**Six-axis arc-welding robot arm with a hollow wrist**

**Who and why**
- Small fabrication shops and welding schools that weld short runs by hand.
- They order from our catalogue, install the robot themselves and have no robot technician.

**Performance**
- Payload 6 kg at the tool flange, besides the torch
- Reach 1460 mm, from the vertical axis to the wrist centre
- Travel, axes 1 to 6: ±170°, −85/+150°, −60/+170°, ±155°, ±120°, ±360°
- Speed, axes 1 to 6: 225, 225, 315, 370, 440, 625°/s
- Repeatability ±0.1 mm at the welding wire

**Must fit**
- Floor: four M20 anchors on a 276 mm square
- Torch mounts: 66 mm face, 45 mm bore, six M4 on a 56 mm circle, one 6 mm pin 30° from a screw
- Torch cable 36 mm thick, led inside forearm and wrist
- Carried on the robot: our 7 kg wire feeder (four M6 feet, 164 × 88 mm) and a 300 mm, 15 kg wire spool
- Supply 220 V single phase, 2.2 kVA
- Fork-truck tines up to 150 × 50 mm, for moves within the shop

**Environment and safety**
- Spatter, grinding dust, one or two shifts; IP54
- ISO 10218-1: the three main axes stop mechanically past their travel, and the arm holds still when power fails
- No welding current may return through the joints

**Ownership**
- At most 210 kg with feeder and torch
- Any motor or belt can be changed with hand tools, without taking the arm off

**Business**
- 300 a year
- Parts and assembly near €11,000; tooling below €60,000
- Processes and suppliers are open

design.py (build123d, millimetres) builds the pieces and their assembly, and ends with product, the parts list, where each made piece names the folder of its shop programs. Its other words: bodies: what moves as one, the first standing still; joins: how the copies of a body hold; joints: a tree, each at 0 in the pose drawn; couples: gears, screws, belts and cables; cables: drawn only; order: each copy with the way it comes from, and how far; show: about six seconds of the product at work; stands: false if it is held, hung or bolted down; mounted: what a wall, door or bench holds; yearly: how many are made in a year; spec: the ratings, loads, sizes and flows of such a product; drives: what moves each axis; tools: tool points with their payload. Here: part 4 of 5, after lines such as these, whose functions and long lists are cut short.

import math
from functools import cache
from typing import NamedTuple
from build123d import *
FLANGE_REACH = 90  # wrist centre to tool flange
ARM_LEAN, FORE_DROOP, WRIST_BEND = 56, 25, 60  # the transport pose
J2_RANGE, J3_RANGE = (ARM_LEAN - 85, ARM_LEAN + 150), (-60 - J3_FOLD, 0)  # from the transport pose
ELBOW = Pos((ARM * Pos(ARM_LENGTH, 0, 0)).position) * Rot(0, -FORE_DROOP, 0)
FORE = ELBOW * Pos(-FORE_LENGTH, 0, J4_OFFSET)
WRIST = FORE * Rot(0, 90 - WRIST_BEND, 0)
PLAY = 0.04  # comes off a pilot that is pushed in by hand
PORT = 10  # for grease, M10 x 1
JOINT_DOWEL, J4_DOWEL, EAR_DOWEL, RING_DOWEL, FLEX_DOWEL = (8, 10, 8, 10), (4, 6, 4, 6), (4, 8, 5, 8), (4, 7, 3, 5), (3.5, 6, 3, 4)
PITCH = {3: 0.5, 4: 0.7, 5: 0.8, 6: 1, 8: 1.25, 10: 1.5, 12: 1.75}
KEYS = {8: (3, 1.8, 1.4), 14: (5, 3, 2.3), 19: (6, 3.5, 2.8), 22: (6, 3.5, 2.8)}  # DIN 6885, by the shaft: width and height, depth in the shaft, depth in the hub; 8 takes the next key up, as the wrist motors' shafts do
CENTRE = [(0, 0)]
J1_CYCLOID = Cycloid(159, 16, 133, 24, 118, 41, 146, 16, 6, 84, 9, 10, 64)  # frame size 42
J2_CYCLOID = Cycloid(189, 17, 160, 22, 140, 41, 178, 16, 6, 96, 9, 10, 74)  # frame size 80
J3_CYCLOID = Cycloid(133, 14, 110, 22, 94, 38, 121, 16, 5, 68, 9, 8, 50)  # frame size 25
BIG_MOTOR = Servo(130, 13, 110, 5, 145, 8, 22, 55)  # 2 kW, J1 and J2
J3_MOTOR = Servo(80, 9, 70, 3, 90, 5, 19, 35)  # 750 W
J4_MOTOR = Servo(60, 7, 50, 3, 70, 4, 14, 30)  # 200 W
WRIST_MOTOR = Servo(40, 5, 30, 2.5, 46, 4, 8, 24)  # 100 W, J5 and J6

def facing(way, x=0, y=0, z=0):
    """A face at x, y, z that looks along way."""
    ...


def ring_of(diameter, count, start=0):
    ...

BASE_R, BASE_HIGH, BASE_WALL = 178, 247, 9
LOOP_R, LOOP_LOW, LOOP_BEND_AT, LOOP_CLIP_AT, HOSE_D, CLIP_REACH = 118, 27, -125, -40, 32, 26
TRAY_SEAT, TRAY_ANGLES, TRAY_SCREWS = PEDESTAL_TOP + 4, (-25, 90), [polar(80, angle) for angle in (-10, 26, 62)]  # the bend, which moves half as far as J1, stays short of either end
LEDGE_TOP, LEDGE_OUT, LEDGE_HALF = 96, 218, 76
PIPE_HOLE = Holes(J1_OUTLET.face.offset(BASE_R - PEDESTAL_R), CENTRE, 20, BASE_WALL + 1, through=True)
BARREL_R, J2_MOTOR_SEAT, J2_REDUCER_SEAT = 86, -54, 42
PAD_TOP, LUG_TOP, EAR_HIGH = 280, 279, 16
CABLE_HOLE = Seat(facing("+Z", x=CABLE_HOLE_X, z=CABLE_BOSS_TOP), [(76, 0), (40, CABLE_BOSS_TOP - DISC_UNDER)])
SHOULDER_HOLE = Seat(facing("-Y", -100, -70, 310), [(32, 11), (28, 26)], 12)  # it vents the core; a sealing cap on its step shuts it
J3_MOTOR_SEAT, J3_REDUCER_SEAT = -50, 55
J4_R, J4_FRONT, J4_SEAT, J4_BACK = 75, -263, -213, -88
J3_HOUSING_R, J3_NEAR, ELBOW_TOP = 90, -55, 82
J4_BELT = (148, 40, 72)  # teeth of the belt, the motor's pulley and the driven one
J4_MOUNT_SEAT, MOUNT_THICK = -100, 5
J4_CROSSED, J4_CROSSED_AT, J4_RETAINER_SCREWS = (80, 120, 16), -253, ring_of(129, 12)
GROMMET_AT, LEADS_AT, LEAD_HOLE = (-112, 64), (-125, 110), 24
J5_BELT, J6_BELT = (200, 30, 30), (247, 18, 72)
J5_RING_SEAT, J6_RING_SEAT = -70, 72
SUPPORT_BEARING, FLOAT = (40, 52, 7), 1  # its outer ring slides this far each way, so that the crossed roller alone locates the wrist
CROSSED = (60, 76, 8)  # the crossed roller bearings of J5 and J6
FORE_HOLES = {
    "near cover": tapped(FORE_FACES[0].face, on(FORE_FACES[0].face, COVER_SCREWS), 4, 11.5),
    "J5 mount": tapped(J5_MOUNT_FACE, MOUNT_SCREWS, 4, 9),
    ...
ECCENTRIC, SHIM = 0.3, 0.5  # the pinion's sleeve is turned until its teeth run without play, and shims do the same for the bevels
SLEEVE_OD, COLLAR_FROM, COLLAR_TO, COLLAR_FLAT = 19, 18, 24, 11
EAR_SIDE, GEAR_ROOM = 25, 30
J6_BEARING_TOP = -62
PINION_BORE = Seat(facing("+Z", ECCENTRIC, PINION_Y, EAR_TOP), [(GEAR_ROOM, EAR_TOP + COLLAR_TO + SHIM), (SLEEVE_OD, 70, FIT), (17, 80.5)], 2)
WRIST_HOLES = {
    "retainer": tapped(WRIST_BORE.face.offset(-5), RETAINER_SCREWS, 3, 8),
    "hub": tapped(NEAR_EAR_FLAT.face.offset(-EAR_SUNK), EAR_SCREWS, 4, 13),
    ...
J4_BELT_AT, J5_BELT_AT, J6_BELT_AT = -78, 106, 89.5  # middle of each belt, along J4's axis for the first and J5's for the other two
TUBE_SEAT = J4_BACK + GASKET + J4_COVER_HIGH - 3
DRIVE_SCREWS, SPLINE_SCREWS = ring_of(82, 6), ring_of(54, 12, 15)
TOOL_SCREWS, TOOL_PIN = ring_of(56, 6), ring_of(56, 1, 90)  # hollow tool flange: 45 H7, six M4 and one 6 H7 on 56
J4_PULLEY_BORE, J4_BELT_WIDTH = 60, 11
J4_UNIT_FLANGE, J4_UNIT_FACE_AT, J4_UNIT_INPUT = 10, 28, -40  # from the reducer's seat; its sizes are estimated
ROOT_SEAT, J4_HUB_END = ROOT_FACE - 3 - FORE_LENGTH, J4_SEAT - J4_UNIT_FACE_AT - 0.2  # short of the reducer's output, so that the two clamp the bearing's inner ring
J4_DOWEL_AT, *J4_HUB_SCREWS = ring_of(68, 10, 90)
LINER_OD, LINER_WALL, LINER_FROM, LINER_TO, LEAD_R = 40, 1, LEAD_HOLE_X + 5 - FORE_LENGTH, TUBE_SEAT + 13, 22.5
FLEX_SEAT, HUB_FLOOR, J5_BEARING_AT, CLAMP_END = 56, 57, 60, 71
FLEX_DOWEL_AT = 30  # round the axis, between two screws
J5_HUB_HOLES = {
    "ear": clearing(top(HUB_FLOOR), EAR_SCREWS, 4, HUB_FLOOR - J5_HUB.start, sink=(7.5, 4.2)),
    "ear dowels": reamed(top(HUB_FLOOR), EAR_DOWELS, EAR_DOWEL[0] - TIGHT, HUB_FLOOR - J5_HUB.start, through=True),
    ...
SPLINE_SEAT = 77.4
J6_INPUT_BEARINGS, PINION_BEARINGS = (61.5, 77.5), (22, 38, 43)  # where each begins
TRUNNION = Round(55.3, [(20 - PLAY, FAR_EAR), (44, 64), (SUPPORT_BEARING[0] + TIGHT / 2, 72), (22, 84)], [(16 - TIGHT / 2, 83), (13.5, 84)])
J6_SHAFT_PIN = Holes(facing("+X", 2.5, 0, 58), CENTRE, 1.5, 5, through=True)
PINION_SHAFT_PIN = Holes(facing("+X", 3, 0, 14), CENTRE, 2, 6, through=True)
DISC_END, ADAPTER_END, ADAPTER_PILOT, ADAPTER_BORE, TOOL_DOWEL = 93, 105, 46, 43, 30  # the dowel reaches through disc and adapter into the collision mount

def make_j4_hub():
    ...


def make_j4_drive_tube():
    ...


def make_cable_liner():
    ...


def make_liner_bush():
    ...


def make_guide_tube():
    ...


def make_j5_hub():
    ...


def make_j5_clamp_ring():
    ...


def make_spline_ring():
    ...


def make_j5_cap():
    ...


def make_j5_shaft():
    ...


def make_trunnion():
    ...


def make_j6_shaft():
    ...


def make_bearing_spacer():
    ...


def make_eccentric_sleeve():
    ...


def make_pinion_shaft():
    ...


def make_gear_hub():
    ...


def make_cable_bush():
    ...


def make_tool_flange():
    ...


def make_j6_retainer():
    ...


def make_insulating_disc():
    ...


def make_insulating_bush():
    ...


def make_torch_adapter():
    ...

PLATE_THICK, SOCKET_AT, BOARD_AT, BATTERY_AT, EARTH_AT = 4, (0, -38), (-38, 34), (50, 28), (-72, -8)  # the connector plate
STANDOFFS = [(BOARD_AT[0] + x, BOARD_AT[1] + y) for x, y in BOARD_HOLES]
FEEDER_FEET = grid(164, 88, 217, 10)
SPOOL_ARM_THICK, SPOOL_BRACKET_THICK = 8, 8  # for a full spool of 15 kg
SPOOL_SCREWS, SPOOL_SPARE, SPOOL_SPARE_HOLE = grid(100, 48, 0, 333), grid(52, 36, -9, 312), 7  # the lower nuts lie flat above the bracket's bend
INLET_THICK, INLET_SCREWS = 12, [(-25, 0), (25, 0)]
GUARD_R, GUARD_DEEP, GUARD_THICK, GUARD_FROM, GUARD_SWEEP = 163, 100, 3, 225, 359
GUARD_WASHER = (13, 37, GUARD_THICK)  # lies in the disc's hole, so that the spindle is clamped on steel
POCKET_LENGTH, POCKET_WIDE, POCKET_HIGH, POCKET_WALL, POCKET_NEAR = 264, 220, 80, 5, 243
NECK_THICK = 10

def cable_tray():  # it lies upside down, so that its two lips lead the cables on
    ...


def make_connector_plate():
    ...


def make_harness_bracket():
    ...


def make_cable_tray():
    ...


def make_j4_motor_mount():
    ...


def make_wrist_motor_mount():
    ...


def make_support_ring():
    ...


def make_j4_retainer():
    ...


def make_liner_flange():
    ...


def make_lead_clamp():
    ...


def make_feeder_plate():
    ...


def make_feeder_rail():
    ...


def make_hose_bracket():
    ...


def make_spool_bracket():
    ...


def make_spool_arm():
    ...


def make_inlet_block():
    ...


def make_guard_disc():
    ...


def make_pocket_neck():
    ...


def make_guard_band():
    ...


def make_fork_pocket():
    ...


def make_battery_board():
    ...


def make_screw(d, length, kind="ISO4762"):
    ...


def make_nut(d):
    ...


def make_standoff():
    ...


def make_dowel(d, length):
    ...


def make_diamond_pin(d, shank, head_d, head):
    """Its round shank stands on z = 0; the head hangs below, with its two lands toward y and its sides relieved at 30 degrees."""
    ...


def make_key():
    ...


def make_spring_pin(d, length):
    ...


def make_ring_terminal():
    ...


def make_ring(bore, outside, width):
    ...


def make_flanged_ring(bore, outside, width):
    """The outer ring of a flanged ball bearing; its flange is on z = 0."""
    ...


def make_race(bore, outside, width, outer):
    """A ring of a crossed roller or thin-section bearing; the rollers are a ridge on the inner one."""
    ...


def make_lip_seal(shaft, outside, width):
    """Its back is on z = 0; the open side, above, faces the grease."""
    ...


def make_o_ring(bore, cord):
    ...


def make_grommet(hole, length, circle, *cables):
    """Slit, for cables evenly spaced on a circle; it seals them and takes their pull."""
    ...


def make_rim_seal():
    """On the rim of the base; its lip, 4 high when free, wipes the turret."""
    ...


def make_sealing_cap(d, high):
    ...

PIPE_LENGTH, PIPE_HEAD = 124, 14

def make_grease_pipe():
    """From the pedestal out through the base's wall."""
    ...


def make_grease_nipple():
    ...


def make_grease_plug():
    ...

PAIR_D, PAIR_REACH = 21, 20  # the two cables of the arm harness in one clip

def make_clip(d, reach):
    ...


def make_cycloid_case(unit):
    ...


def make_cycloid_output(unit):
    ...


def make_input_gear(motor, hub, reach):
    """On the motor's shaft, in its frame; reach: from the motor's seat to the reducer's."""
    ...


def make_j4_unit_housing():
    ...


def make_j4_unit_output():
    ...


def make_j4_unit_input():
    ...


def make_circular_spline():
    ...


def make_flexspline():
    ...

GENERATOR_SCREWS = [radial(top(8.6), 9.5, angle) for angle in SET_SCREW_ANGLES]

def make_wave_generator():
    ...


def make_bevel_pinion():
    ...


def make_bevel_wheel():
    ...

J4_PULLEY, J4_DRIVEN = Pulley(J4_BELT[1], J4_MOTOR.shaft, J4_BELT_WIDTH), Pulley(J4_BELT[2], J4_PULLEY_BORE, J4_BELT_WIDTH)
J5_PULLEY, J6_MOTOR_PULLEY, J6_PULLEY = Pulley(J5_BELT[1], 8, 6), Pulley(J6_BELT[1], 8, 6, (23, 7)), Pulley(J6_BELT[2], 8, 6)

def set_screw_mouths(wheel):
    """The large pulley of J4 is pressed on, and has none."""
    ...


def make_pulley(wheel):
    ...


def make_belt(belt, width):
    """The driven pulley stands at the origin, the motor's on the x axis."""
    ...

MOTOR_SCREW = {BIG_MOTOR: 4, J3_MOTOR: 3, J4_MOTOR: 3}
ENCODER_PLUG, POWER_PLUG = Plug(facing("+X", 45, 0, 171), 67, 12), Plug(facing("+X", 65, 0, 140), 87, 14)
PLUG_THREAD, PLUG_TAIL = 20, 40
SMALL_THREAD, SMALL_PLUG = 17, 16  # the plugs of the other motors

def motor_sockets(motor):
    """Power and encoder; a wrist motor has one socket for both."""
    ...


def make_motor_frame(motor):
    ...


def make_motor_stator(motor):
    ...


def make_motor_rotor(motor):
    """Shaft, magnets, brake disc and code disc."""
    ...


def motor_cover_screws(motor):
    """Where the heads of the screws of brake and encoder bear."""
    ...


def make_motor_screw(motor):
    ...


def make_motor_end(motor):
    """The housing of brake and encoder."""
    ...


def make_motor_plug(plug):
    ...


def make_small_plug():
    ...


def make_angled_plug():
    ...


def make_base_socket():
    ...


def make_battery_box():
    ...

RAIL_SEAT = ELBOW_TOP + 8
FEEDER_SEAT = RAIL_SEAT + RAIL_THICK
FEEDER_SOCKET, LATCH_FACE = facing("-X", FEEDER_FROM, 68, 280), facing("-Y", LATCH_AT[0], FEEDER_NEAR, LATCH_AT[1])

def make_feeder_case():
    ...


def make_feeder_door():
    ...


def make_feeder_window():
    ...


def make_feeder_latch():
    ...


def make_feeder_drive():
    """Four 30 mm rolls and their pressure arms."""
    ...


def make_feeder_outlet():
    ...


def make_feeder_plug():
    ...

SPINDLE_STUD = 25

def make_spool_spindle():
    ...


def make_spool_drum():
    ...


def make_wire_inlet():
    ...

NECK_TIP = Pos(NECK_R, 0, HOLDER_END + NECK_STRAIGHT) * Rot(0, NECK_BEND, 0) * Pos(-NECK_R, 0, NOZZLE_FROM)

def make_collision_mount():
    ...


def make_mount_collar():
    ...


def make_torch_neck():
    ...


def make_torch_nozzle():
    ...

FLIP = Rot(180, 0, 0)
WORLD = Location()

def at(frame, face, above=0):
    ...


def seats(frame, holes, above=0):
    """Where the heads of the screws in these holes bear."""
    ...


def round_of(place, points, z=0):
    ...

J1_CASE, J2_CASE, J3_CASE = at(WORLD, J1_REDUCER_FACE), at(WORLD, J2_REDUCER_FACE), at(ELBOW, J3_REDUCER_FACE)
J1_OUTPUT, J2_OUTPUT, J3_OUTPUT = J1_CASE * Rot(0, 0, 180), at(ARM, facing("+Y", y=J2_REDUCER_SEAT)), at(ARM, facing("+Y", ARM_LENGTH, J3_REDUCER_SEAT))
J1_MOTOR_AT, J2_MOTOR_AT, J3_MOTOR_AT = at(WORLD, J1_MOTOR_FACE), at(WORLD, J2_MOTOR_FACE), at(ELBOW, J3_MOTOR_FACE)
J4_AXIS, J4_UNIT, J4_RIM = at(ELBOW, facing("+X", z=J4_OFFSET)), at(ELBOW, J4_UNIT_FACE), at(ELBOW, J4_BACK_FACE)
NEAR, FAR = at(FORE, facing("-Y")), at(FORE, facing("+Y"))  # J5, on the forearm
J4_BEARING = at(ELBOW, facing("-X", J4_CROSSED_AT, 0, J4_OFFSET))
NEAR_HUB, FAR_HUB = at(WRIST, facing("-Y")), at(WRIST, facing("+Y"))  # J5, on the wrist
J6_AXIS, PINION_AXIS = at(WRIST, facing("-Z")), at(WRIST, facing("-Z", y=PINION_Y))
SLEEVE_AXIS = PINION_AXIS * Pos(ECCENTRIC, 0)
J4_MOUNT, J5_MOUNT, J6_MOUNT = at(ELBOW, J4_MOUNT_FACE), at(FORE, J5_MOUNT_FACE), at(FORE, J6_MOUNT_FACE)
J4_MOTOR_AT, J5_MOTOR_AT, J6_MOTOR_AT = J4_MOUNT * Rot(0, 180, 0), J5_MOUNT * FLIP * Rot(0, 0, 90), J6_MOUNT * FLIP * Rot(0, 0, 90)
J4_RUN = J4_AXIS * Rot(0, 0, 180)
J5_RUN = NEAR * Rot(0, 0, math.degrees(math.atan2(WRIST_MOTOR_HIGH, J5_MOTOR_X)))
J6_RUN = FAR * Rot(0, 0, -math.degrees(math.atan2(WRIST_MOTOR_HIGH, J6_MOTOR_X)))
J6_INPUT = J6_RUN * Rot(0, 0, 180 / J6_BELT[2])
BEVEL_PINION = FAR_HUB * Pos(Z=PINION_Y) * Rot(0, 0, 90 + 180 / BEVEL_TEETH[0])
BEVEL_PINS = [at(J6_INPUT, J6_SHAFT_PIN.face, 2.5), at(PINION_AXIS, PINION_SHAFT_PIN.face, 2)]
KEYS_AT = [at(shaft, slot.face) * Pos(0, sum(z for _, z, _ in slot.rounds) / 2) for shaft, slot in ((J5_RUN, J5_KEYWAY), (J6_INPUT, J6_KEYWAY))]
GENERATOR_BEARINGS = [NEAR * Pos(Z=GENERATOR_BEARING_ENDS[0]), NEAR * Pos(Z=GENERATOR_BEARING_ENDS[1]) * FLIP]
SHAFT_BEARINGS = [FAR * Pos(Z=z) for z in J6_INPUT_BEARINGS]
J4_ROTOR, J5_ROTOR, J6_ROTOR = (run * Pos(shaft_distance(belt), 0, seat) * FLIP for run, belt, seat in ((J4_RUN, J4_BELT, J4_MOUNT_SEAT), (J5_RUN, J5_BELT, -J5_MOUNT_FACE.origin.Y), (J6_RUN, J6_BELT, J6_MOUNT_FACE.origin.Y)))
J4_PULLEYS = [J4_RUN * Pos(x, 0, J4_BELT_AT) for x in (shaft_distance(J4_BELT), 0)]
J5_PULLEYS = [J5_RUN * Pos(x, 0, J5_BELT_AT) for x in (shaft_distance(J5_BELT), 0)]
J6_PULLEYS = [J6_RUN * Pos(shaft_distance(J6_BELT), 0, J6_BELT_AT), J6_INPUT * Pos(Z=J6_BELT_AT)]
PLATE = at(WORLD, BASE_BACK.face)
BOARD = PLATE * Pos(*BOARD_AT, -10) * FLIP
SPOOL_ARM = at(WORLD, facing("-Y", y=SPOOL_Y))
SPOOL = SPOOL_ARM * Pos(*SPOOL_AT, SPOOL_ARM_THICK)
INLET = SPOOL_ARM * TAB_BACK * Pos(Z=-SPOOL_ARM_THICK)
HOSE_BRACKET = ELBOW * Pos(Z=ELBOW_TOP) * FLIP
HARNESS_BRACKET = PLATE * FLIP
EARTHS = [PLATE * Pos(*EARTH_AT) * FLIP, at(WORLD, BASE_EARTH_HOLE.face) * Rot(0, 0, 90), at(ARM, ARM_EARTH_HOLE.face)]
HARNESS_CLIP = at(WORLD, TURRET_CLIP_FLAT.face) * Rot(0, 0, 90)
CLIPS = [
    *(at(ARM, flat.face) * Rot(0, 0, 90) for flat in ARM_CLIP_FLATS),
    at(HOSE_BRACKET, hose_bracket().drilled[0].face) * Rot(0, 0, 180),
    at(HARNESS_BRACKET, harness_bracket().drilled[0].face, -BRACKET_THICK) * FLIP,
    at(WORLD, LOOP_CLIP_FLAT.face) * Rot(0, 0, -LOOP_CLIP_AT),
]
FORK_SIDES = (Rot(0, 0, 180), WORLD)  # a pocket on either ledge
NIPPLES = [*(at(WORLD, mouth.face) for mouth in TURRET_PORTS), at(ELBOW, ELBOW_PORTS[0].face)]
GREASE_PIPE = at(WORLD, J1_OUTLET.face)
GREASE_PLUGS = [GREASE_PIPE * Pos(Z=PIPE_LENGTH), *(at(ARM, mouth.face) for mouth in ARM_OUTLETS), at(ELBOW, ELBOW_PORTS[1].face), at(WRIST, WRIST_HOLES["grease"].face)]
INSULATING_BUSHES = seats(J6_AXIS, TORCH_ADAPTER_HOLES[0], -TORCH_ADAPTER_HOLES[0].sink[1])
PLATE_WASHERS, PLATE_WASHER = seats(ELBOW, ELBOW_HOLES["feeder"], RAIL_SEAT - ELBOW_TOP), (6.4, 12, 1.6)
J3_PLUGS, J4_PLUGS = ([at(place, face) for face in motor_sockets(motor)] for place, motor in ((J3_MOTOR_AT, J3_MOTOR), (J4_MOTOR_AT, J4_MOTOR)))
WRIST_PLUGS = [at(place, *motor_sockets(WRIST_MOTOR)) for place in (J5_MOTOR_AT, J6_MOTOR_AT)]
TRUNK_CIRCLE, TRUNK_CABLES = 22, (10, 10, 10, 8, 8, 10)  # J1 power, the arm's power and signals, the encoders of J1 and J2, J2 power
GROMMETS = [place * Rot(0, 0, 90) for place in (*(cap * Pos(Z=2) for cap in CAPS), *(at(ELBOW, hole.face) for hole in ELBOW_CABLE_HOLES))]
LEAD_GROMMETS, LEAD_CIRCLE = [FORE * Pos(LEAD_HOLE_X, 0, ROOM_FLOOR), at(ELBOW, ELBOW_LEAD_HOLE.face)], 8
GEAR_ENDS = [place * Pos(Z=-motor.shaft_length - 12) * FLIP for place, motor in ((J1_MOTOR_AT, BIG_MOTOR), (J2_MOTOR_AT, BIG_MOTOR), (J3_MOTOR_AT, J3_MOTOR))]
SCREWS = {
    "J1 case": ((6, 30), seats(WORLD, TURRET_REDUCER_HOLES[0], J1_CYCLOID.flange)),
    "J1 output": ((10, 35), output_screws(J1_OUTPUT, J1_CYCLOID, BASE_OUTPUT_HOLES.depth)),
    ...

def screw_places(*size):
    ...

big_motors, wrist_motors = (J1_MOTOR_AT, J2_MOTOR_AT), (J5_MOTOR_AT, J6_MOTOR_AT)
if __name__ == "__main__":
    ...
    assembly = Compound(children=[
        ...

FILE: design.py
        J2_OUTPUT * make_cycloid_output(J2_CYCLOID),  # J2 reducer carrier-1
        J2_MOTOR_AT * make_input_gear(BIG_MOTOR, 35, J2_REDUCER_SEAT - J2_MOTOR_SEAT),  # J2 input gear-1
        J3_CASE * make_cycloid_case(J3_CYCLOID),  # J3 reducer case-1
        J3_OUTPUT * make_cycloid_output(J3_CYCLOID),  # J3 reducer carrier-1
        J3_MOTOR_AT * make_input_gear(J3_MOTOR, 30, J3_REDUCER_SEAT - J3_MOTOR_SEAT),  # J3 input gear-1
        *[place * make_motor_frame(BIG_MOTOR) for place in big_motors],  # Main motor frame
        *[place * make_motor_stator(BIG_MOTOR) for place in big_motors],  # Main motor stator
        *[place * make_motor_rotor(BIG_MOTOR) for place in big_motors],  # Main motor rotor
        *[place * make_motor_end(BIG_MOTOR) for place in big_motors],  # Main motor brake and encoder
        *[place * head * make_motor_screw(BIG_MOTOR) for place in big_motors for head in motor_cover_screws(BIG_MOTOR)],  # Main motor screw
        *[at(place, ENCODER_PLUG.face) * make_motor_plug(ENCODER_PLUG) for place in big_motors],  # Encoder plug
        *[at(place, POWER_PLUG.face) * make_motor_plug(POWER_PLUG) for place in big_motors],  # Power plug
        J3_MOTOR_AT * make_motor_frame(J3_MOTOR),  # J3 motor frame-1
        J3_MOTOR_AT * make_motor_stator(J3_MOTOR),  # J3 motor stator-1
        J3_MOTOR_AT * make_motor_rotor(J3_MOTOR),  # J3 motor rotor-1
        J3_MOTOR_AT * make_motor_end(J3_MOTOR),  # J3 motor brake and encoder-1
        *[J3_MOTOR_AT * head * make_motor_screw(J3_MOTOR) for head in motor_cover_screws(J3_MOTOR)],  # J3 motor screw
        J4_MOTOR_AT * make_motor_frame(J4_MOTOR),  # J4 motor frame-1
        J4_MOTOR_AT * make_motor_stator(J4_MOTOR),  # J4 motor stator-1
        J4_ROTOR * make_motor_rotor(J4_MOTOR),  # J4 motor rotor-1
        J4_MOTOR_AT * make_motor_end(J4_MOTOR),  # J4 motor brake and encoder-1
        *[J4_MOTOR_AT * head * make_motor_screw(J4_MOTOR) for head in motor_cover_screws(J4_MOTOR)],  # J4 motor screw
        *[place * make_motor_frame(WRIST_MOTOR) for place in wrist_motors],  # Wrist motor frame
        *[place * make_motor_stator(WRIST_MOTOR) for place in wrist_motors],  # Wrist motor stator
        *[place * make_motor_rotor(WRIST_MOTOR) for place in (J5_ROTOR, J6_ROTOR)],  # Wrist motor rotor
        *[place * make_motor_end(WRIST_MOTOR) for place in wrist_motors],  # Wrist motor brake and encoder
        *[plugs[0] * make_small_plug() for plugs in (J3_PLUGS, J4_PLUGS)],  # Small power plug
        *[plugs[1] * make_small_plug() for plugs in (J3_PLUGS, J4_PLUGS)],  # Small encoder plug
        WRIST_PLUGS[0] * make_small_plug(),  # J5 plug-1
        WRIST_PLUGS[1] * make_angled_plug(),  # J6 plug-1
        *[place * Pos(Z=-6) * FLIP * make_lip_seal(35, 52, 7) for place in big_motors],  # Main input seal
        J3_MOTOR_AT * Pos(Z=-4) * FLIP * make_lip_seal(30, 47, 7),  # J3 input seal-1
        J1_CASE * Pos(Z=-6.4) * make_o_ring(130, 2),  # Ring 130-1
        J2_CASE * Pos(Z=-6.4) * make_o_ring(157, 2),  # Ring 157-1
        J3_CASE * Pos(Z=-6.4) * make_o_ring(107, 2),  # Ring 107-1
        J1_CASE * Pos(Z=J1_CYCLOID.output_length - 0.8) * make_o_ring(J1_CYCLOID.face_ring, 2),  # Ring 64-1
        J2_CASE * Pos(Z=J2_CYCLOID.output_length - 0.8) * make_o_ring(J2_CYCLOID.face_ring, 2),  # Ring 74-1
        J3_CASE * Pos(Z=J3_CYCLOID.output_length - 0.8) * make_o_ring(J3_CYCLOID.face_ring, 2),  # Ring 50-1
        *[place * make_grease_nipple() for place in NIPPLES],  # Grease nipple
        *[place * make_grease_plug() for place in GREASE_PLUGS],  # Grease plug
        GREASE_PIPE * make_grease_pipe(),  # Grease pipe-1
        Pos(Z=TRAY_SEAT + cable_tray().thick) * FLIP * make_cable_tray(),  # Cable tray-1
        at(WORLD, PIPE_HOLE.face) * make_grommet(PIPE_HOLE.d, 8, 0, PIPE_HEAD - 0.5),  # Pipe grommet-1
        at(WORLD, SHOULDER_HOLE.face, 7 - SHOULDER_HOLE.steps[0][1]) * make_sealing_cap(SHOULDER_HOLE.steps[0][0], 7),  # Shoulder cap-1
        *[place * make_ring(6.7, 11, 1) for place in GEAR_ENDS],  # Bonded seal
        Pos(Z=BASE_HIGH) * make_rim_seal(),  # Rim seal-1
        at(WORLD, CABLE_HOLE.face) * make_grommet(40, 10, TRUNK_CIRCLE, *TRUNK_CABLES),  # Turret grommet-1
        *[place * make_grommet(30, 6, 11, 10, 10) for place in GROMMETS],  # Grommet
        *[place * Rot(0, 0, 45) * make_grommet(LEAD_HOLE, 6, LEAD_CIRCLE, 4, 4, 4, 4) for place in LEAD_GROMMETS],  # Lead grommet
        J4_UNIT * make_j4_unit_housing(),  # J4 reducer housing-1
        J4_UNIT * make_j4_unit_output(),  # J4 reducer output-1
        J4_UNIT * make_j4_unit_input(),  # J4 reducer input-1
        J4_AXIS * Pos(Z=J4_CROSSED_AT) * make_race(*J4_CROSSED, False),  # J4 crossed roller inner-1
        J4_AXIS * Pos(Z=J4_CROSSED_AT) * make_race(*J4_CROSSED, True),  # J4 crossed roller outer-1
        J4_BEARING * make_j4_retainer(),  # J4 retainer-1
        J4_AXIS * make_j4_hub(),  # J4 hub-1
        J4_RUN * make_j4_drive_tube(),  # J4 drive tube-1

        J4_AXIS * Pos(Z=J4_MOUNT_SEAT - 10) * make_race(70, 90, 10, False),  # J4 bearing inner-1
        J4_AXIS * Pos(Z=J4_MOUNT_SEAT - 10) * make_race(70, 90, 10, True),  # J4 bearing outer-1
        J4_AXIS * make_guide_tube(),  # Guide tube-1
        J4_AXIS * Pos(Z=LINER_FROM) * make_cable_liner(),  # Cable liner-1
        J4_AXIS * Pos(Z=TUBE_SEAT + 4) * make_liner_flange(),  # Liner flange-1
        J4_AXIS * Pos(Z=TUBE_SEAT + 6) * make_lead_clamp(),  # Lead clamp-1
        at(FORE, facing("+X")) * make_liner_bush(),  # Liner bush-1
        J4_MOUNT * make_j4_motor_mount(),  # J4 motor mount-1
        J4_PULLEYS[0] * make_pulley(J4_PULLEY),  # J4 pulley-1
        J4_PULLEYS[1] * make_pulley(J4_DRIVEN),  # J4 driven pulley-1
        J4_RUN * Pos(Z=J4_BELT_AT) * make_belt(J4_BELT, J4_BELT_WIDTH),  # J4 belt-1
        *[place * make_wrist_motor_mount() for place in (J5_MOUNT, J6_MOUNT)],  # Wrist motor mount
        *[place * make_pulley(J5_PULLEY) for place in J5_PULLEYS],  # J5 pulley
        J5_RUN * Pos(Z=J5_BELT_AT) * make_belt(J5_BELT, 6),  # J5 belt-1
        NEAR_HUB * make_j5_hub(),  # J5 hub-1
        NEAR_HUB * make_j5_clamp_ring(),  # J5 clamp ring-1
        *[place * make_diamond_pin(*EAR_DOWEL) for place in seats(WRIST, WRIST_HOLES["hub dowels"])],  # Ear dowel
        *[place * Rot(0, 0, FLEX_DOWEL_AT) * FLIP * make_diamond_pin(*FLEX_DOWEL) for place in seats(NEAR_HUB, J5_HUB_HOLES["flexspline dowels"])],  # Flexspline dowel
        *[place * FLIP * make_diamond_pin(*RING_DOWEL) for place in seats(FORE, FORE_HOLES["J5 dowels"])],  # Ring dowel
        J4_UNIT * Pos(*J4_DOWEL_AT, J4_SEAT - J4_HUB_END) * Rot(0, 0, 90) * make_diamond_pin(*J4_DOWEL),  # J4 dowel-1
        NEAR * make_spline_ring(),  # Spline ring-1
        NEAR * make_j5_cap(),  # J5 cap-1
        J5_RUN * make_j5_shaft(),  # J5 shaft-1
        NEAR * Pos(Z=SPLINE_SEAT) * make_circular_spline(),  # Circular spline-1
        NEAR_HUB * Pos(Z=SPLINE_SEAT) * make_flexspline(),  # Flexspline-1
        J5_RUN * Pos(Z=SPLINE_SEAT) * make_wave_generator(),  # Wave generator-1
        *[place * make_race(*CROSSED, False) for place in (NEAR * Pos(Z=J5_BEARING_AT), J6_AXIS * Pos(Z=-J6_BEARING_TOP))],  # Crossed roller inner
        *[place * make_race(*CROSSED, True) for place in (NEAR * Pos(Z=J5_BEARING_AT), J6_AXIS * Pos(Z=-J6_BEARING_TOP))],  # Crossed roller outer
        *[place * make_lip_seal(65, 72, 4) for place in (NEAR * Pos(Z=54), J6_AXIS * Pos(Z=86) * FLIP)],  # Wrist seal
        *[place * make_ring(8, 10.6, 5) for place in GENERATOR_BEARINGS],  # Generator bearing inner
        *[place * make_flanged_ring(11, 16, 5) for place in GENERATOR_BEARINGS],  # Generator bearing outer
        *[place * make_ring(8, 10.6, 5) for place in SHAFT_BEARINGS],  # Shaft bearing inner
        *[place * make_ring(11, 16, 5) for place in SHAFT_BEARINGS],  # Shaft bearing outer
        FAR_HUB * make_trunnion(),  # Trunnion-1
        FAR * Pos(Z=TRUNNION.outside[1][1]) * make_race(*SUPPORT_BEARING, False),  # Support bearing inner-1
        FAR * Pos(Z=TRUNNION.outside[1][1]) * make_race(*SUPPORT_BEARING, True),  # Support bearing outer-1
        FAR * Pos(Z=J6_RING_SEAT) * make_support_ring(),  # Support ring-1
        J6_PULLEYS[0] * make_pulley(J6_MOTOR_PULLEY),  # J6 motor pulley-1
        J6_PULLEYS[1] * make_pulley(J6_PULLEY),  # J6 pulley-1
        J6_RUN * Pos(Z=J6_BELT_AT) * make_belt(J6_BELT, 6),  # J6 belt-1
        J6_INPUT * make_j6_shaft(),  # J6 shaft-1
        *[place * make_key() for place in KEYS_AT],  # Key
        BEVEL_PINION * make_bevel_pinion(),  # Bevel pinion-1
        PINION_AXIS * make_bevel_wheel(),  # Bevel wheel-1
        BEVEL_PINS[0] * make_spring_pin(J6_SHAFT_PIN.d, 10),  # Pinion pin-1
        BEVEL_PINS[1] * make_spring_pin(PINION_SHAFT_PIN.d, 10),  # Wheel pin-1
        *[place * make_bearing_spacer() for place in (SHAFT_BEARINGS[0] * Pos(Z=5), PINION_AXIS * Pos(Z=PINION_BEARINGS[0] + 5))],  # Bearing spacer
        PINION_AXIS * Rot(0, 0, 180) * make_pinion_shaft(),  # Pinion shaft-1
        *[PINION_AXIS * Pos(Z=z) * make_ring(8, 10.6, 5) for z in PINION_BEARINGS],  # Pinion bearing inner
        *[PINION_AXIS * Pos(Z=z) * make_ring(11, 16, 5) for z in PINION_BEARINGS],  # Pinion bearing outer
        SLEEVE_AXIS * make_eccentric_sleeve(),  # Eccentric sleeve-1
        SLEEVE_AXIS * Pos(Z=COLLAR_TO) * make_ring(20, 28, SHIM),  # Sleeve shim-1
        SHAFT_BEARINGS[1] * Pos(Z=5) * make_ring(13, 15.9, SHIM),  # Bearing shim-1
        at(WRIST, PINION_BORE.face) * make_sealing_cap(GEAR_ROOM, 4),  # End cap-1
        J6_AXIS * make_gear_hub(),  # Gear hub-1
        J6_AXIS * make_cable_bush(),  # Cable bush-1
        J6_AXIS * Pos(Z=43) * make_lip_seal(52, 60, 4),  # Hub seal-1
        J6_AXIS * make_j6_retainer(),  # J6 retainer-1
        J6_AXIS * make_tool_flange(),  # Tool flange-1
        J6_AXIS * Pos(*TOOL_PIN[0], FLANGE_REACH - 8) * make_dowel(6, TOOL_DOWEL),  # Dowel-1
        J6_AXIS * make_insulating_disc(),  # Insulating disc-1
        *[place * make_insulating_bush() for place in INSULATING_BUSHES],  # Insulating bush
        J6_AXIS * make_torch_adapter(),  # Torch adapter-1
        J6_AXIS * make_collision_mount(),  # Collision mount-1
        J6_AXIS * make_mount_collar(),  # Mount collar-1
        J6_AXIS * make_torch_neck(),  # Torch neck-1
        J6_AXIS * NECK_TIP * make_torch_nozzle(),  # Torch nozzle-1
        PLATE * make_connector_plate(),  # Connector plate-1
        PLATE * Pos(*SOCKET_AT, PLATE_THICK) * make_base_socket(),  # Base socket-1
        HARNESS_BRACKET * make_harness_bracket(),  # Harness bracket-1
        *[place * make_ring(4.3, 8, 0.5) for place in EARTHS],  # Earth washer
        *[place * Pos(Z=0.5) * make_ring_terminal() for place in EARTHS],  # Earth terminal
        *[place * FLIP * make_standoff() for place in round_of(PLATE, STANDOFFS)],  # Standoff
        BOARD * make_battery_board(),  # Battery board-1
        PLATE * Pos(*BATTERY_AT) * FLIP * make_battery_box(),  # Battery box-1
        *[side * Pos(Z=LEDGE_TOP) * make_pocket_neck() for side in FORK_SIDES],  # Pocket neck
        *[side * Pos(0, POCKET_NEAR + POCKET_WIDE / 2, LEDGE_TOP + NECK_THICK - POCKET_HIGH / 2) * make_fork_pocket() for side in FORK_SIDES],  # Fork pocket
        Pos(Z=PAD_TOP) * make_spool_bracket(),  # Spool bracket-1
        SPOOL_ARM * make_spool_arm(),  # Spool arm-1
        *[place * FLIP * make_nut(8) for place in round_of(SPOOL_ARM, SPOOL_SCREWS, -SPOOL_BRACKET_THICK)],  # Arm nut
        SPOOL * make_guard_disc(),  # Guard disc-1
        SPOOL * make_ring(*GUARD_WASHER),  # Guard washer-1
        SPOOL * Pos(Z=3) * Rot(0, 0, GUARD_FROM) * make_guard_band(),  # Guard band-1
        SPOOL * Pos(Z=3) * make_spool_spindle(),  # Spool spindle-1
        SPOOL * Pos(Z=3) * make_spool_drum(),  # Spool drum-1
        SPOOL * Pos(Z=3 + 118) * make_ring(20, 38, 10),  # Spool collar-1
        INLET * Pos(Z=-INLET_THICK) * make_inlet_block(),  # Inlet block-1
        INLET * make_wire_inlet(),  # Wire inlet-1
        *[place * FLIP * make_nut(12) for place in (SPOOL * Pos(Z=-SPOOL_ARM_THICK), INLET * Pos(Z=-INLET_THICK))],  # Nut
        ELBOW * Pos(Z=ELBOW_TOP) * make_feeder_plate(),  # Feeder plate-1
        *[place * make_ring(*PLATE_WASHER) for place in PLATE_WASHERS],  # Plate washer
        ELBOW * Pos(Z=RAIL_SEAT) * make_feeder_rail(),  # Feeder rail-1
        HOSE_BRACKET * make_hose_bracket(),  # Hose bracket-1
        *[place * make_clip(HOSE_D, CLIP_REACH) for place in CLIPS],  # Hose clip
        HARNESS_CLIP * make_clip(PAIR_D, PAIR_REACH),  # Harness clip-1
        ELBOW * make_feeder_case(),  # Feeder case-1
        ELBOW * make_feeder_door(),  # Feeder door-1
        ELBOW * make_feeder_window(),  # Feeder window-1
        at(ELBOW, LATCH_FACE) * make_feeder_latch(),  # Feeder latch-1
        ELBOW * make_feeder_drive(),  # Feeder rolls-1
        ELBOW * make_feeder_outlet(),  # Feeder outlet-1
        at(ELBOW, FEEDER_SOCKET) * make_feeder_plug(),  # Feeder plug-1
        *[place * make_screw(3, 6) for place in screw_places(3, 6)],  # Screw M3x6
        *[place * make_screw(3, 8) for place in screw_places(3, 8)],  # Screw M3x8
        *[place * make_screw(3, 12) for place in screw_places(3, 12)],  # Screw M3x12
        *[place * make_screw(3, 16) for place in screw_places(3, 16)],  # Screw M3x16
        *[place * make_screw(3, 20) for place in screw_places(3, 20)],  # Screw M3x20
        *[place * make_screw(4, 6) for place in screw_places(4, 6)],  # Screw M4x6
        *[place * make_screw(4, 8) for place in screw_places(4, 8)],  # Screw M4x8
        *[place * make_screw(4, 10) for place in screw_places(4, 10)],  # Screw M4x10
        *[place * make_screw(4, 12) for place in screw_places(4, 12)],  # Screw M4x12
        *[place * make_screw(4, 16) for place in screw_places(4, 16)],  # Screw M4x16
        *[place * make_screw(4, 20) for place in screw_places(4, 20)],  # Screw M4x20
        *[place * make_screw(4, 25) for place in screw_places(4, 25)],  # Screw M4x25
        *[place * make_screw(4, 30) for place in screw_places(4, 30)],  # Screw M4x30
        *[place * make_screw(4, 60) for place in screw_places(4, 60)],  # Screw M4x60
        *[place * make_screw(5, 12) for place in screw_places(5, 12)],  # Screw M5x12
        *[place * make_screw(5, 16) for place in screw_places(5, 16)],  # Screw M5x16
        *[place * make_screw(5, 20) for place in screw_places(5, 20)],  # Screw M5x20
        *[place * make_screw(5, 25) for place in screw_places(5, 25)],  # Screw M5x25
        *[place * make_screw(6, 8) for place in screw_places(6, 8)],  # Screw M6x8
        *[place * make_screw(6, 10) for place in screw_places(6, 10)],  # Screw M6x10
        *[place * make_screw(6, 12) for place in screw_places(6, 12)],  # Screw M6x12
        *[place * make_screw(6, 16) for place in screw_places(6, 16)],  # Screw M6x16
        *[place * make_screw(6, 20) for place in screw_places(6, 20)],  # Screw M6x20
        *[place * make_screw(6, 25) for place in screw_places(6, 25)],  # Screw M6x25
        *[place * make_screw(6, 30) for place in screw_places(6, 30)],  # Screw M6x30
        *[place * make_screw(8, 20) for place in screw_places(8, 20)],  # Screw M8x20
        *[place * make_screw(8, 25) for place in screw_places(8, 25)],  # Screw M8x25
        *[place * make_screw(8, 35) for place in screw_places(8, 35)],  # Screw M8x35
        *[place * make_screw(10, 25) for place in screw_places(10, 25)],  # Screw M10x25
        *[place * make_screw(10, 35) for place in screw_places(10, 35)],  # Screw M10x35
        *[place * make_screw(3, 6, "ISO4026") for place in screw_places(3, 6, "ISO4026")],  # Set screw M3x6
        *[place * make_screw(4, 12, "ISO4026") for place in screw_places(4, 12, "ISO4026")],  # Set screw M4x12
        *[place * make_screw(3, 6, "ISO7380") for place in screw_places(3, 6, "ISO7380")],  # Button screw M3x6
        *[place * make_screw(4, 8, "ISO7380") for place in screw_places(4, 8, "ISO7380")],  # Button screw M4x8
        *[place * make_screw(8, 16, "ISO7380") for place in screw_places(8, 16, "ISO7380")],  # Button screw M8x16
        *[place * make_screw(8, 25, "ISO7380") for place in screw_places(8, 25, "ISO7380")],  # Button screw M8x25
    ])


# ---------------------------------------------------------------- product
def xyz(place, x=0, y=0, z=0):
    return [round(v, 3) for v in (place * Pos(x, y, z)).position]


def way(place, sign=1):
    return [round(sign * v, 6) for v in Plane(place).z_dir]


def screw_name(d, length, kind="ISO4762"):
    return f"{ {'ISO4762': 'Screw', 'ISO7380': 'Button screw', 'ISO4026': 'Set screw'}[kind]} M{d}x{length}"


def screws(*roles):
    """The copies in these sets."""
    names, counts = [], {}
    for role, (size, places) in SCREWS.items():
        first = counts.get(size, 0)
        counts[size] = first + len(places)
        names += [f"{screw_name(*size)}-{first + k + 1}" for k in range(len(places)) if role in roles]
    return names


def copies(names, *numbers):
    return [name if name[0] == "@" else f"{name}-{n}" for name in names.split(", ") for n in numbers or (1,)]


def made(material, finish, names):
    return {name: {"folder": name.lower().replace(" ", "_"), "material": material, "finish": finish} for name in names.split(", ")}


def unit(title, *parts):
    """The parts (name, grams, finish, threads) of what is bought as one."""
    return {name: {"bought": title, "grams": grams, "finish": finish, **({"threads": threads} if threads else {})} for name, grams, finish, *threads in parts}


def rubber(name, title, grams):
    return {name: {"bought": title, "material": "rubber NBR", "finish": "black rubber", "grams": grams}}


def thread(d, start, end, pitch=0, male=False):
    return {"male": male, "d": d, "pitch": pitch or PITCH[d], "from": list(start), "to": list(end)}


def threads(d, points, start, end):
    return [thread(d, (x, y, start), (x, y, end)) for x, y in points]


def cycloid(title, name, reducer, grams, finish="blackened steel"):
    tapped_holes = threads(reducer.output_thread, ring_of(reducer.output_circle, reducer.output_screws), reducer.output_length, reducer.output_length - 2 * reducer.output_thread)
    return unit(title, (f"{name} case", grams[0], finish), (f"{name} carrier", grams[1], "steel", *tapped_holes))


def servo(title, name, motor, grams, finish):
    shaft_end = threads(6, CENTRE, -motor.shaft_length, 16 - motor.shaft_length) if motor.shaft > 15 else []
    sockets = SOCKETS if motor == BIG_MOTOR else [thread(SMALL_THREAD, face.origin, face.offset(-5).origin, 1) for face in motor_sockets(motor)]
    on_frame, on_end = (sockets, []) if motor == WRIST_MOTOR else ([], sockets)
    heads = [(f"{name} screw", 0.2 * MOTOR_SCREW[motor], "zinc steel")] if motor in MOTOR_SCREW else []
    return unit(
        f"AC servo motor 220 V {title}, with keyed shaft, 24 V brake and absolute encoder", (f"{name} frame", grams[0], finish, *on_frame), (f"{name} stator", grams[1], "copper"),
        (f"{name} rotor", grams[2], "steel", *shaft_end), (f"{name} brake and encoder", grams[3], BLACK, *on_end), *heads)


def pulley(name, wheel, grams):
    title = f"timing pulley 3M, {wheel.teeth} teeth, for a belt of {wheel.belt}, bore {wheel.bore} H7 with keyway {KEYS[wheel.bore][0]} and two M3"
    return unit(title, (name, grams, "aluminium", *(thread(3, mouth.origin, mouth.offset(wheel.bore / 2 - math.hypot(*tuple(mouth.origin)[:2])).origin) for mouth in set_screw_mouths(wheel))))


def diamond_pin(name, d, shank, head_d, head):
    title = f"hardened diamond locating pin, shank {d} m6 x {shank}, head {head_d - PLAY:g} x {head}, lands {head_d / 4:g}"
    return {name: {"bought": title, "material": "hardened steel, 60 HRC", "finish": "steel", "grams": round(0.0061 * d**2 * shank + 0.004 * head_d**2 * head, 2)}}


def rings(title, name, grams):
    return unit(title, (f"{name} inner", grams, "steel"), (f"{name} outer", grams, "steel"))


YELLOW, BLACK, GREY = "#fdb913 paint", "#141416 paint", "#2f3436 paint"
MAIN_REDUCER = "cycloidal reducer size 42, 159 across, 81:1, 412 N m, peak 1029"
J2_REDUCER = "cycloidal reducer size 80, 189 across, 81:1, 784 N m, peak 1960"
J3_REDUCER = "cycloidal reducer size 25, 133 across, 107.67:1, 245 N m, peak 612"
SOCKETS = [thread(PLUG_THREAD, plug.face.origin, plug.face.offset(-7).origin, 1) for plug in (ENCODER_PLUG, POWER_PLUG)]
STUB, SMALL_STUB = (thread(d, (0, 0, 0), (0, 0, -length), 1, True) for d, length in ((PLUG_THREAD, 6), (SMALL_THREAD, 4.5)))
BRIGHT = [SCREWS[role][0] for role in ("J5 cover", "J2 motor", "zero plates", "guard", "feeder plate")]

PIECES = {
    **made("ductile iron", BLACK, "Base"),
    **made("ductile iron", YELLOW, "Turret"),
    **made("aluminium A356", YELLOW, "Upper arm, Elbow housing, Forearm, Wrist housing, J4 cover, J5 cover, J6 cover"),
    **made("card", "black paper", "Cover gasket, J4 gasket"),  # oil-proof cellulose jointing
    **made("mild steel S235", YELLOW, "Arm cap"),
    **made("mild steel S235", BLACK, "Connector plate, Pocket neck, Fork pocket"),
    **made("mild steel S235", "#141416 PTFE coat", "Cable liner, Liner flange"),
    **made("mild steel S235", GREY, "Spool bracket, Spool arm, Feeder rail, Hose bracket"),
    **made("mild steel S235", "zinc steel", "J4 motor mount, Wrist motor mount, Support ring, J4 retainer, Harness bracket, Cable tray"),
    **made("wear steel 450 HB", "blackened steel", "J2 pressure ring, J3 pressure ring"),
    **made("stainless steel 304", "stainless steel", "Zero plate"),
    **made("aluminium 6061-T6", "aluminium", "J4 drive tube, J5 cap, Feeder plate, Torch adapter"),
    **made("steel C45", "blackened steel", "J4 hub, J5 hub, J5 clamp ring, Spline ring, J5 shaft, Trunnion, Bearing spacer, Eccentric sleeve, J6 retainer"),
    **made("alloy steel 42CrMo4", "blackened steel", "Stop pin, J6 shaft, Tool flange"),
    **made("case-hardening steel 16MnCr5", "steel", "Pinion shaft, Gear hub"),
    **made("acetal (POM)", "white plastic", "Cable bush, Liner bush, Inlet block"),
    **made("TPU", "white plastic", "Stop sleeve, Buffer"),
    **made("acetal (POM)", "black plastic", "Guide tube, Lead clamp"),
    **made("phenolic laminate", "#3a2418 plastic", "Insulating disc"),
    **made("acrylic", "clear", "Guard disc, Guard band"),
    **made("FR4", "green", "Battery board"),
    **cycloid(MAIN_REDUCER, "Main reducer", J1_CYCLOID, (2400, 3900)),
    **unit(MAIN_REDUCER, ("Main input gear", 370, "steel")),
    **cycloid(J2_REDUCER, "J2 reducer", J2_CYCLOID, (3500, 5800), YELLOW),
    **unit(J2_REDUCER, ("J2 input gear", 370, "steel")),
    **cycloid(J3_REDUCER, "J3 reducer", J3_CYCLOID, (1400, 2400)),
    **unit(J3_REDUCER, ("J3 input gear", 290, "steel")),
    **unit(
        "large-bore strain wave reducer without output bearing, size 32, bore 56, 50:1, 43 N m, peak 92", ("J4 reducer housing", 950, "blackened steel"),
        ("J4 reducer output", 700, "steel", *threads(4, J4_HUB_SCREWS, J4_UNIT_FACE_AT, J4_UNIT_FACE_AT - 10)), ("J4 reducer input", 490, "steel", *threads(3, DRIVE_SCREWS, J4_UNIT_INPUT, J4_UNIT_INPUT + 7))),
    **unit("crossed roller bearing 80 x 120 x 16, split outer ring, 42.1 kN, sealed", ("J4 crossed roller outer", 402, "steel"), ("J4 crossed roller inner", 298, "steel")),
    **unit("strain wave reducer set, cup type, size 17, 80:1, 22 N m", ("Circular spline", 65, "steel"), ("Flexspline", 30, "steel"), ("Wave generator", 55, "steel", *(thread(3, face.offset(-0.1).origin, face.offset(-5.5).origin) for face in GENERATOR_SCREWS))),
    **servo("2 kW, 9.55 N m, 130 frame", "Main motor", BIG_MOTOR, (1800, 3900, 2000, 1500), BLACK),
    **servo("750 W, 2.39 N m, 80 frame", "J3 motor", J3_MOTOR, (600, 1300, 600, 600), "#6b6558 paint"),
    **servo("200 W, 0.637 N m, 60 frame", "J4 motor", J4_MOTOR, (280, 480, 240, 300), "aluminium"),
    **servo("100 W, 0.318 N m, 40 frame", "Wrist motor", WRIST_MOTOR, (150, 160, 130, 210), "aluminium"),
    **unit("angled encoder plug, 10 poles, keyed", ("Encoder plug", 90, BLACK, STUB)),
    **unit("angled power and brake plug, 6 poles, 25 A, keyed", ("Power plug", 140, BLACK, STUB)),
    **unit("power and brake plug M17, 7 poles, 16 A, keyed", ("Small power plug", 25, BLACK, SMALL_STUB)),
    **unit("encoder plug M17, 8 poles, keyed", ("Small encoder plug", 25, BLACK, SMALL_STUB)),
    **unit("hybrid plug M17, 12 poles, 5 A, keyed", ("J5 plug", 25, BLACK, SMALL_STUB)),
    **unit("angled hybrid plug M17, 12 poles, 5 A, keyed", ("J6 plug", 28, BLACK, SMALL_STUB)),
    **pulley("J4 pulley", J4_PULLEY, 40),
    **unit("timing pulley 3M, 72 teeth, bore 60 H7, for a belt of 11", ("J4 driven pulley", 30, "aluminium")),
    **pulley("J5 pulley", J5_PULLEY, 16),
    **pulley("J6 motor pulley", J6_MOTOR_PULLEY, 11),
    **pulley("J6 pulley", J6_PULLEY, 95),
    **rubber("J4 belt", "timing belt 444-3M-11", 12),
    **rubber("J5 belt", "timing belt 600-3M-6", 9),
    **rubber("J6 belt", "timing belt 741-3M-6", 11),
    **unit("bevel gear, module 1, 14 teeth, hardened, lapped with its wheel, bore 5 H6, with cross hole", ("Bevel pinion", 5, "steel")),
    **unit("bevel gear, module 1, 28 teeth, hardened, lapped with its pinion, bore 6 H6, with cross hole", ("Bevel wheel", 18, "steel")),
    **unit("slotted spring pin ISO 8752 1.5 x 10, heavy duty, 1.58 kN", ("Pinion pin", 0.09, "blackened steel")),
    **unit("slotted spring pin ISO 8752 2 x 10, heavy duty, 2.82 kN", ("Wheel pin", 0.15, "blackened steel")),
    **rings("thin section ball bearing 6814 2RS, 70 x 90 x 10", "J4 bearing", 68),
    **rings("thin section ball bearing 6808 2RS, 40 x 52 x 7", "Support bearing", 17),
    **rings("crossed roller bearing 60 x 76 x 8", "Crossed roller", 45),
    **unit("flanged ball bearing F688 2RS, 8 x 16 x 5, flange 18 x 1.1", ("Generator bearing inner", 1.4, "steel"), ("Generator bearing outer", 3, "steel")),
    **{f"{name} bearing {ring}": {"bought": "BEARING 688"} for name in ("Shaft", "Pinion") for ring in ("inner", "outer")},  # sealed
    **unit("shim ring DIN 988 20 x 28 x 0.5, chosen to suit", ("Sleeve shim", 1.2, "steel")),
    **unit("shim for an outer ring of 16, 0.5 thick, chosen to suit", ("Bearing shim", 0.3, "steel")),
    **rubber("Main input seal", "shaft seal 35 x 52 x 7", 14),
    **rubber("J3 input seal", "shaft seal 30 x 47 x 7", 12),
    **rubber("Wrist seal", "shaft seal 65 x 72 x 4", 7),
    **rubber("Hub seal", "shaft seal 52 x 60 x 4", 6),
    **rubber("End cap", "sealing cap 30 x 4", 4),
    **rubber("Shoulder cap", "sealing cap 32 x 7", 7),
    **rubber("Rim seal", "axial lip seal 340 x 354 x 4", 16),
    **rubber("Turret grommet", "slit grommet 40, for four cables of 10 and two of 8", 17),
    **rubber("Grommet", "slit grommet 30, for two cables of 10", 8),
    **rubber("Lead grommet", "slit grommet 24, for four cables of 4", 6),
    **rubber("Pipe grommet", "grommet 20, bore 13.5", 3),
    **unit("bonded seal M6, 6.7 x 11 x 1, nitrile, 400 bar", ("Bonded seal", 0.3, "zinc steel")),
    **{f"Ring {bore}": {"bought": f"ORING {bore}x2"} for bore in (157, 130, 107, 74, 64, 50)},
    **unit("grease nipple M10 x 1", ("Grease nipple", 7, "zinc steel", thread(PORT, (0, 0, 0), (0, 0, -5.5), 1, True))),
    **unit("taper screw plug DIN906 M10x1", ("Grease plug", 4, "zinc steel", thread(PORT, (0, 0, 0), (0, 0, -8), 1, True))),
    **unit("grease extension pipe M10 x 1, 124 long", ("Grease pipe", 55, "zinc steel", thread(PORT, (0, 0, 0), (0, 0, -8), 1, True), thread(PORT, (0, 0, PIPE_LENGTH), (0, 0, PIPE_LENGTH - 10), 1))),
    **unit("heavy-duty connector, size 24B bulkhead housing with six modules, 250 V: 6 contacts of 40 A, 6 of 16 A, 51 of 10 A, and earth", ("Base socket", 420, "grey paint")),
    **unit("battery box with three primary lithium cells 3.6 V 2.4 Ah, each behind its diode", ("Battery box", 85, "black plastic")),
    **unit("crimp ring terminal M4, bare, 1.5-2.5 mm2", ("Earth terminal", 0.7, "tin")),
    **unit("serrated lock washer DIN 6798 A 4.3", ("Earth washer", 0.15, "zinc steel")),
    **unit("hexagon standoff M3 x 10", ("Standoff", 2, "brass", thread(3, (0, 0, 0), (0, 0, -3), male=True), thread(3, (0, 0, 10), (0, 0, 3)))),
    **unit("rubber-lined hose clip 32", ("Hose clip", 30, "zinc steel")),
    **unit("rubber-lined hose clip 21", ("Harness clip", 22, "zinc steel")),
    **unit(
        "MIG feed unit 24 V 100 W", ("Feeder case", 4300, BLACK, *threads(6, FEEDER_FEET, FEEDER_SEAT, FEEDER_SEAT + 14), thread(PLUG_THREAD, FEEDER_SOCKET.origin, FEEDER_SOCKET.offset(-7).origin, 1)),
        ("Feeder door", 650, "#1446d2 paint", thread(16, LATCH_FACE.origin, LATCH_FACE.offset(-2).origin, 1)), ("Feeder rolls", 1600, "aluminium"), ("Feeder outlet", 280, "brass")),
    **unit("pane of the feeder's door", ("Feeder window", 20, "clear")),
    **unit("quarter-turn latch M16", ("Feeder latch", 12, "black plastic", thread(16, (0, 0, 0), (0, 0, -8), 1, True))),
    **unit("control plug of the feeder, 12 poles, keyed", ("Feeder plug", 60, "aluminium", STUB)),
    **unit("air-cooled robot torch 250 A with collision mount", ("Collision mount", 650, BLACK), ("Mount collar", 350, "aluminium"), ("Torch neck", 750, "black plastic"), ("Torch nozzle", 120, "brass")),
    **unit("spool hub 50 with friction brake", ("Spool spindle", 500, GREY, thread(12, (0, 0, 0), (0, 0, -SPINDLE_STUD), male=True)), ("Spool collar", 20, "aluminium"), ("Spool drum", 300, "black plastic")),
    **unit("wire conduit fitting M12", ("Wire inlet", 55, "brass", thread(12, (0, 0, 0), (0, 0, -24), male=True))),
    "Nut": {"bought": "ISO4032 M12"},
    "Arm nut": {"bought": "ISO4032 M8"},
    "Washer": {"bought": "ISO7089 M4"},

    "Plate washer": {"bought": "ISO7089 M6", "finish": "zinc steel"},
    **unit("large washer ISO 7093 M12, 13 x 37 x 3", ("Guard washer", 22, "zinc steel")),
    **unit("large washer M8, 8.4 x 30 x 2", ("Stop washer", 10, "blackened steel")),
    "Dowel": {"bought": f"insulating dowel 6 x {TOOL_DOWEL}, ground glass-epoxy rod", "material": "glass-epoxy G10", "finish": "#b9c48a plastic", "grams": 1.6},
    "Insulating bush": {"bought": "insulating shoulder bush for M4, 4.1 x 6 x 6.5, collar 9 x 1.5", "material": "PPS-GF40", "finish": "black plastic", "grams": 0.3},
    **diamond_pin("Joint dowel", *JOINT_DOWEL), **diamond_pin("J4 dowel", *J4_DOWEL),
    **diamond_pin("Ear dowel", *EAR_DOWEL), **diamond_pin("Ring dowel", *RING_DOWEL), **diamond_pin("Flexspline dowel", *FLEX_DOWEL),
    "Key": {"bought": "parallel key DIN6885 A 3 x 3 x 12, steel C45", "material": "steel C45", "finish": "steel", "grams": 0.8},
    **{screw_name(*size): {"bought": f"{(*size, 'ISO4762')[2]} M{size[0]}x{size[1]}", **({"finish": "zinc steel"} if size in BRIGHT else {})} for size, _ in SCREWS.values()},
}


def motor_parts(name, number=1, rotor=True):
    count = len(motor_cover_screws({"Main motor": BIG_MOTOR, "J3 motor": J3_MOTOR, "J4 motor": J4_MOTOR, "Wrist motor": WRIST_MOTOR}[name]))
    heads = [f"{name} screw-{count * (number - 1) + k + 1}" for k in range(count)]
    return copies(f"{name} frame, {name} stator, {name} brake and encoder" + f", {name} rotor" * rotor, number) + heads


def bearing(name, *numbers):
    return copies(f"{name} inner, {name} outer", *numbers)


BODIES = {
    "base": copies("Base"),
    "turret": [
        *copies("Turret, Stop pin, Stop sleeve, Stop washer, Shoulder cap, Turret grommet, Harness clip, Main reducer case, Ring 130, J2 reducer case, Ring 157"),
        *copies("Spool bracket, Spool arm, Guard disc, Guard band, Guard washer, Spool spindle, Spool collar, Inlet block, Wire inlet"), *copies("Arm nut", 1, 2, 3, 4), *copies("Washer", 2, 3), "Hose clip-5",
        *copies("Main input seal, Grease nipple, Buffer, Encoder plug, Power plug, Nut", 1, 2), *motor_parts("Main motor", 1, False), *motor_parts("Main motor", 2, False),
        *screws("J1 case", "J1 motor", "stop pin", "J2 stops", "J2 case", "J2 motor", "turret clip", "loop clip", "spool bracket", "spool arm", "guard", "inlet")],
    "J1 rotor": [*copies("Main motor rotor, Main input gear, Bonded seal"), *screws("J1 gear")],
    "J2 rotor": [*copies("Main motor rotor, Bonded seal", 2), "J2 input gear-1", *screws("J2 gear")],
    "spool": copies("Spool drum"),
    "upper arm": [
        *copies("Upper arm, J2 reducer carrier, Ring 74, J2 pressure ring, J3 reducer carrier, Ring 50, J3 pressure ring"), *copies("Arm cap, Grommet, Hose clip", 1, 2),
        *copies("Joint dowel, Grease plug", 2, 3), *copies("Zero plate, Earth washer, Earth terminal", 3), *screws("J2 output", "J3 output", "arm caps", "arm clips", "arm earth", "J2 zero plate")],
    "elbow": [
        *copies("Elbow housing, J3 reducer case, Ring 107, J3 input seal, J4 reducer housing, J4 crossed roller outer, J4 retainer, J4 bearing outer, J4 motor mount, J4 belt, J4 gasket, J4 cover, Guide tube, Cable liner, Liner flange, Lead clamp"),
        *copies("Feeder plate, Feeder rail, Hose bracket, Feeder case, Feeder door, Feeder window, Feeder latch, Feeder rolls, Feeder outlet, Feeder plug"), *copies("Plate washer", 1, 2, 3, 4),
        *copies("Zero plate, Small power plug, Small encoder plug", 1, 2), *copies("Grommet, Buffer", 3, 4), "Lead grommet-2", *copies("Grease nipple, Hose clip", 3), "Grease plug-4",
        *motor_parts("J3 motor", 1, False), *motor_parts("J4 motor", 1, False),
        *screws("J3 case", "J3 motor", "J3 stops", "zero plates", "J4 housing", "J4 retainer", "J4 mount", "J4 motor", "J4 cover", "guide tube", "lead clamp", "feeder plate", "feeder rail", "feeder", "hose bracket", "elbow clip")],
    "J3 rotor": [*copies("J3 motor rotor, J3 input gear"), "Bonded seal-3", *screws("J3 gear")],
    "J4 rotor": [*copies("J4 motor rotor, J4 pulley"), *screws("J4 pulley")],
    "J4 input": [*copies("J4 reducer input, J4 drive tube, J4 bearing inner, J4 driven pulley"), *screws("drive tube")],
    "forearm": [
        *copies("Forearm, J4 reducer output, J4 crossed roller inner, J4 hub, Liner bush, J5 cover, J6 cover, J5 belt, J6 belt, Spline ring, Circular spline, J5 cap, Crossed roller outer, Wrist seal, Support bearing outer, Support ring, Lead grommet, J5 plug, J6 plug"),
        *copies("Cover gasket, Wrist motor mount, Generator bearing outer", 1, 2), *motor_parts("Wrist motor", 1, False), *motor_parts("Wrist motor", 2, False),
        *copies("Ring dowel", 1, 2), "J4 dowel-1", *screws("J4 hub", "root", "J5 mount", "J5 motor", "spline ring", "J5 cap", "J5 cover", "J6 mount", "J6 motor", "support ring", "J6 cover")],
    "J5 rotor": [*copies("Wrist motor rotor, J5 pulley"), *screws("J5 pulley")],
    "J5 input": [*copies("J5 shaft, Wave generator, Washer, Key"), "J5 pulley-2", *copies("Generator bearing inner", 1, 2), *screws("J5 wheel", "wave generator", "generator end")],
    "J6 rotor": ["Wrist motor rotor-2", "J6 motor pulley-1", *screws("J6 pulley")],
    "wrist": [
        *copies("Wrist housing, J5 hub, J5 clamp ring, Flexspline, Crossed roller inner, Trunnion, Bearing shim, Support bearing inner, Eccentric sleeve, Sleeve shim, End cap, Hub seal, J6 retainer"), *copies("Crossed roller outer, Wrist seal", 2),
        *copies("Shaft bearing outer", 1, 2), *copies("Pinion bearing outer", 1, 2, 3), *copies("Ear dowel, Flexspline dowel", 1, 2), "Grease plug-5", *screws("J5 hub", "J5 clamp", "flexspline", "trunnion", "sleeve", "J6 retainer")],
    "J6 input": [*copies("J6 shaft, J6 pulley, Bevel pinion, Pinion pin, Bearing spacer"), "Key-2", *copies("Shaft bearing inner", 1, 2), *screws("J6 wheel")],
    "J6 pinion": [*copies("Pinion shaft, Bevel wheel, Wheel pin"), "Bearing spacer-2", *copies("Pinion bearing inner", 1, 2, 3)],
    "flange": [
        *copies("Gear hub, Cable bush, Tool flange, Dowel, Insulating disc, Torch adapter, Collision mount, Mount collar, Torch neck, Torch nozzle"), *copies("Insulating bush", *range(1, 7)),
        "Crossed roller inner-2", *screws("tool flange", "adapter", "torch")],
}


def hinge(name, on, moves, place, z=0, sign=1, **more):
    return {"name": name, "type": "hinge", "on": on, "moves": moves, "at": xyz(place, z=z), "axis": way(place, sign), **more}


# J1, J2 and J3 meet a polyurethane stop a degree or two beyond each end.
JOINTS = [
    hinge("J1", "base", "turret", J1_CASE, sign=-1, range=[-170, 170]),
    hinge("J2", "turret", "upper arm", J2_CASE, sign=-1, range=list(J2_RANGE)),
    hinge("J3", "upper arm", "elbow", J3_CASE, sign=-1, range=list(J3_RANGE), after={"J2": ARM_LEAN}),
    hinge("J4", "elbow", "forearm", J4_BEARING, -J4_CROSSED[2] / 2, range=[-155, 155]),
    hinge("J5", "forearm", "wrist", NEAR, range=[-120 - WRIST_BEND, 120 - WRIST_BEND]),
    hinge("J6", "wrist", "flange", J6_AXIS, 66, range=[-360, 360]),
    hinge("J1 rotor", "turret", "J1 rotor", J1_MOTOR_AT),
    hinge("J2 rotor", "turret", "J2 rotor", J2_MOTOR_AT),
    hinge("J3 rotor", "elbow", "J3 rotor", J3_MOTOR_AT),
    hinge("J4 input", "elbow", "J4 input", J4_UNIT),
    hinge("J4 rotor", "elbow", "J4 rotor", J4_MOTOR_AT),
    hinge("J5 input", "forearm", "J5 input", NEAR, 94),
    hinge("J5 rotor", "forearm", "J5 rotor", J5_MOUNT),
    hinge("J6 pinion", "wrist", "J6 pinion", PINION_AXIS, 30),
    hinge("J6 input", "wrist", "J6 input", FAR, 78),
    hinge("J6 rotor", "forearm", "J6 rotor", J6_MOUNT),
    hinge("spool", "turret", "spool", SPOOL, 60, holds_by=copies("Spool drum, Spool spindle")),
]
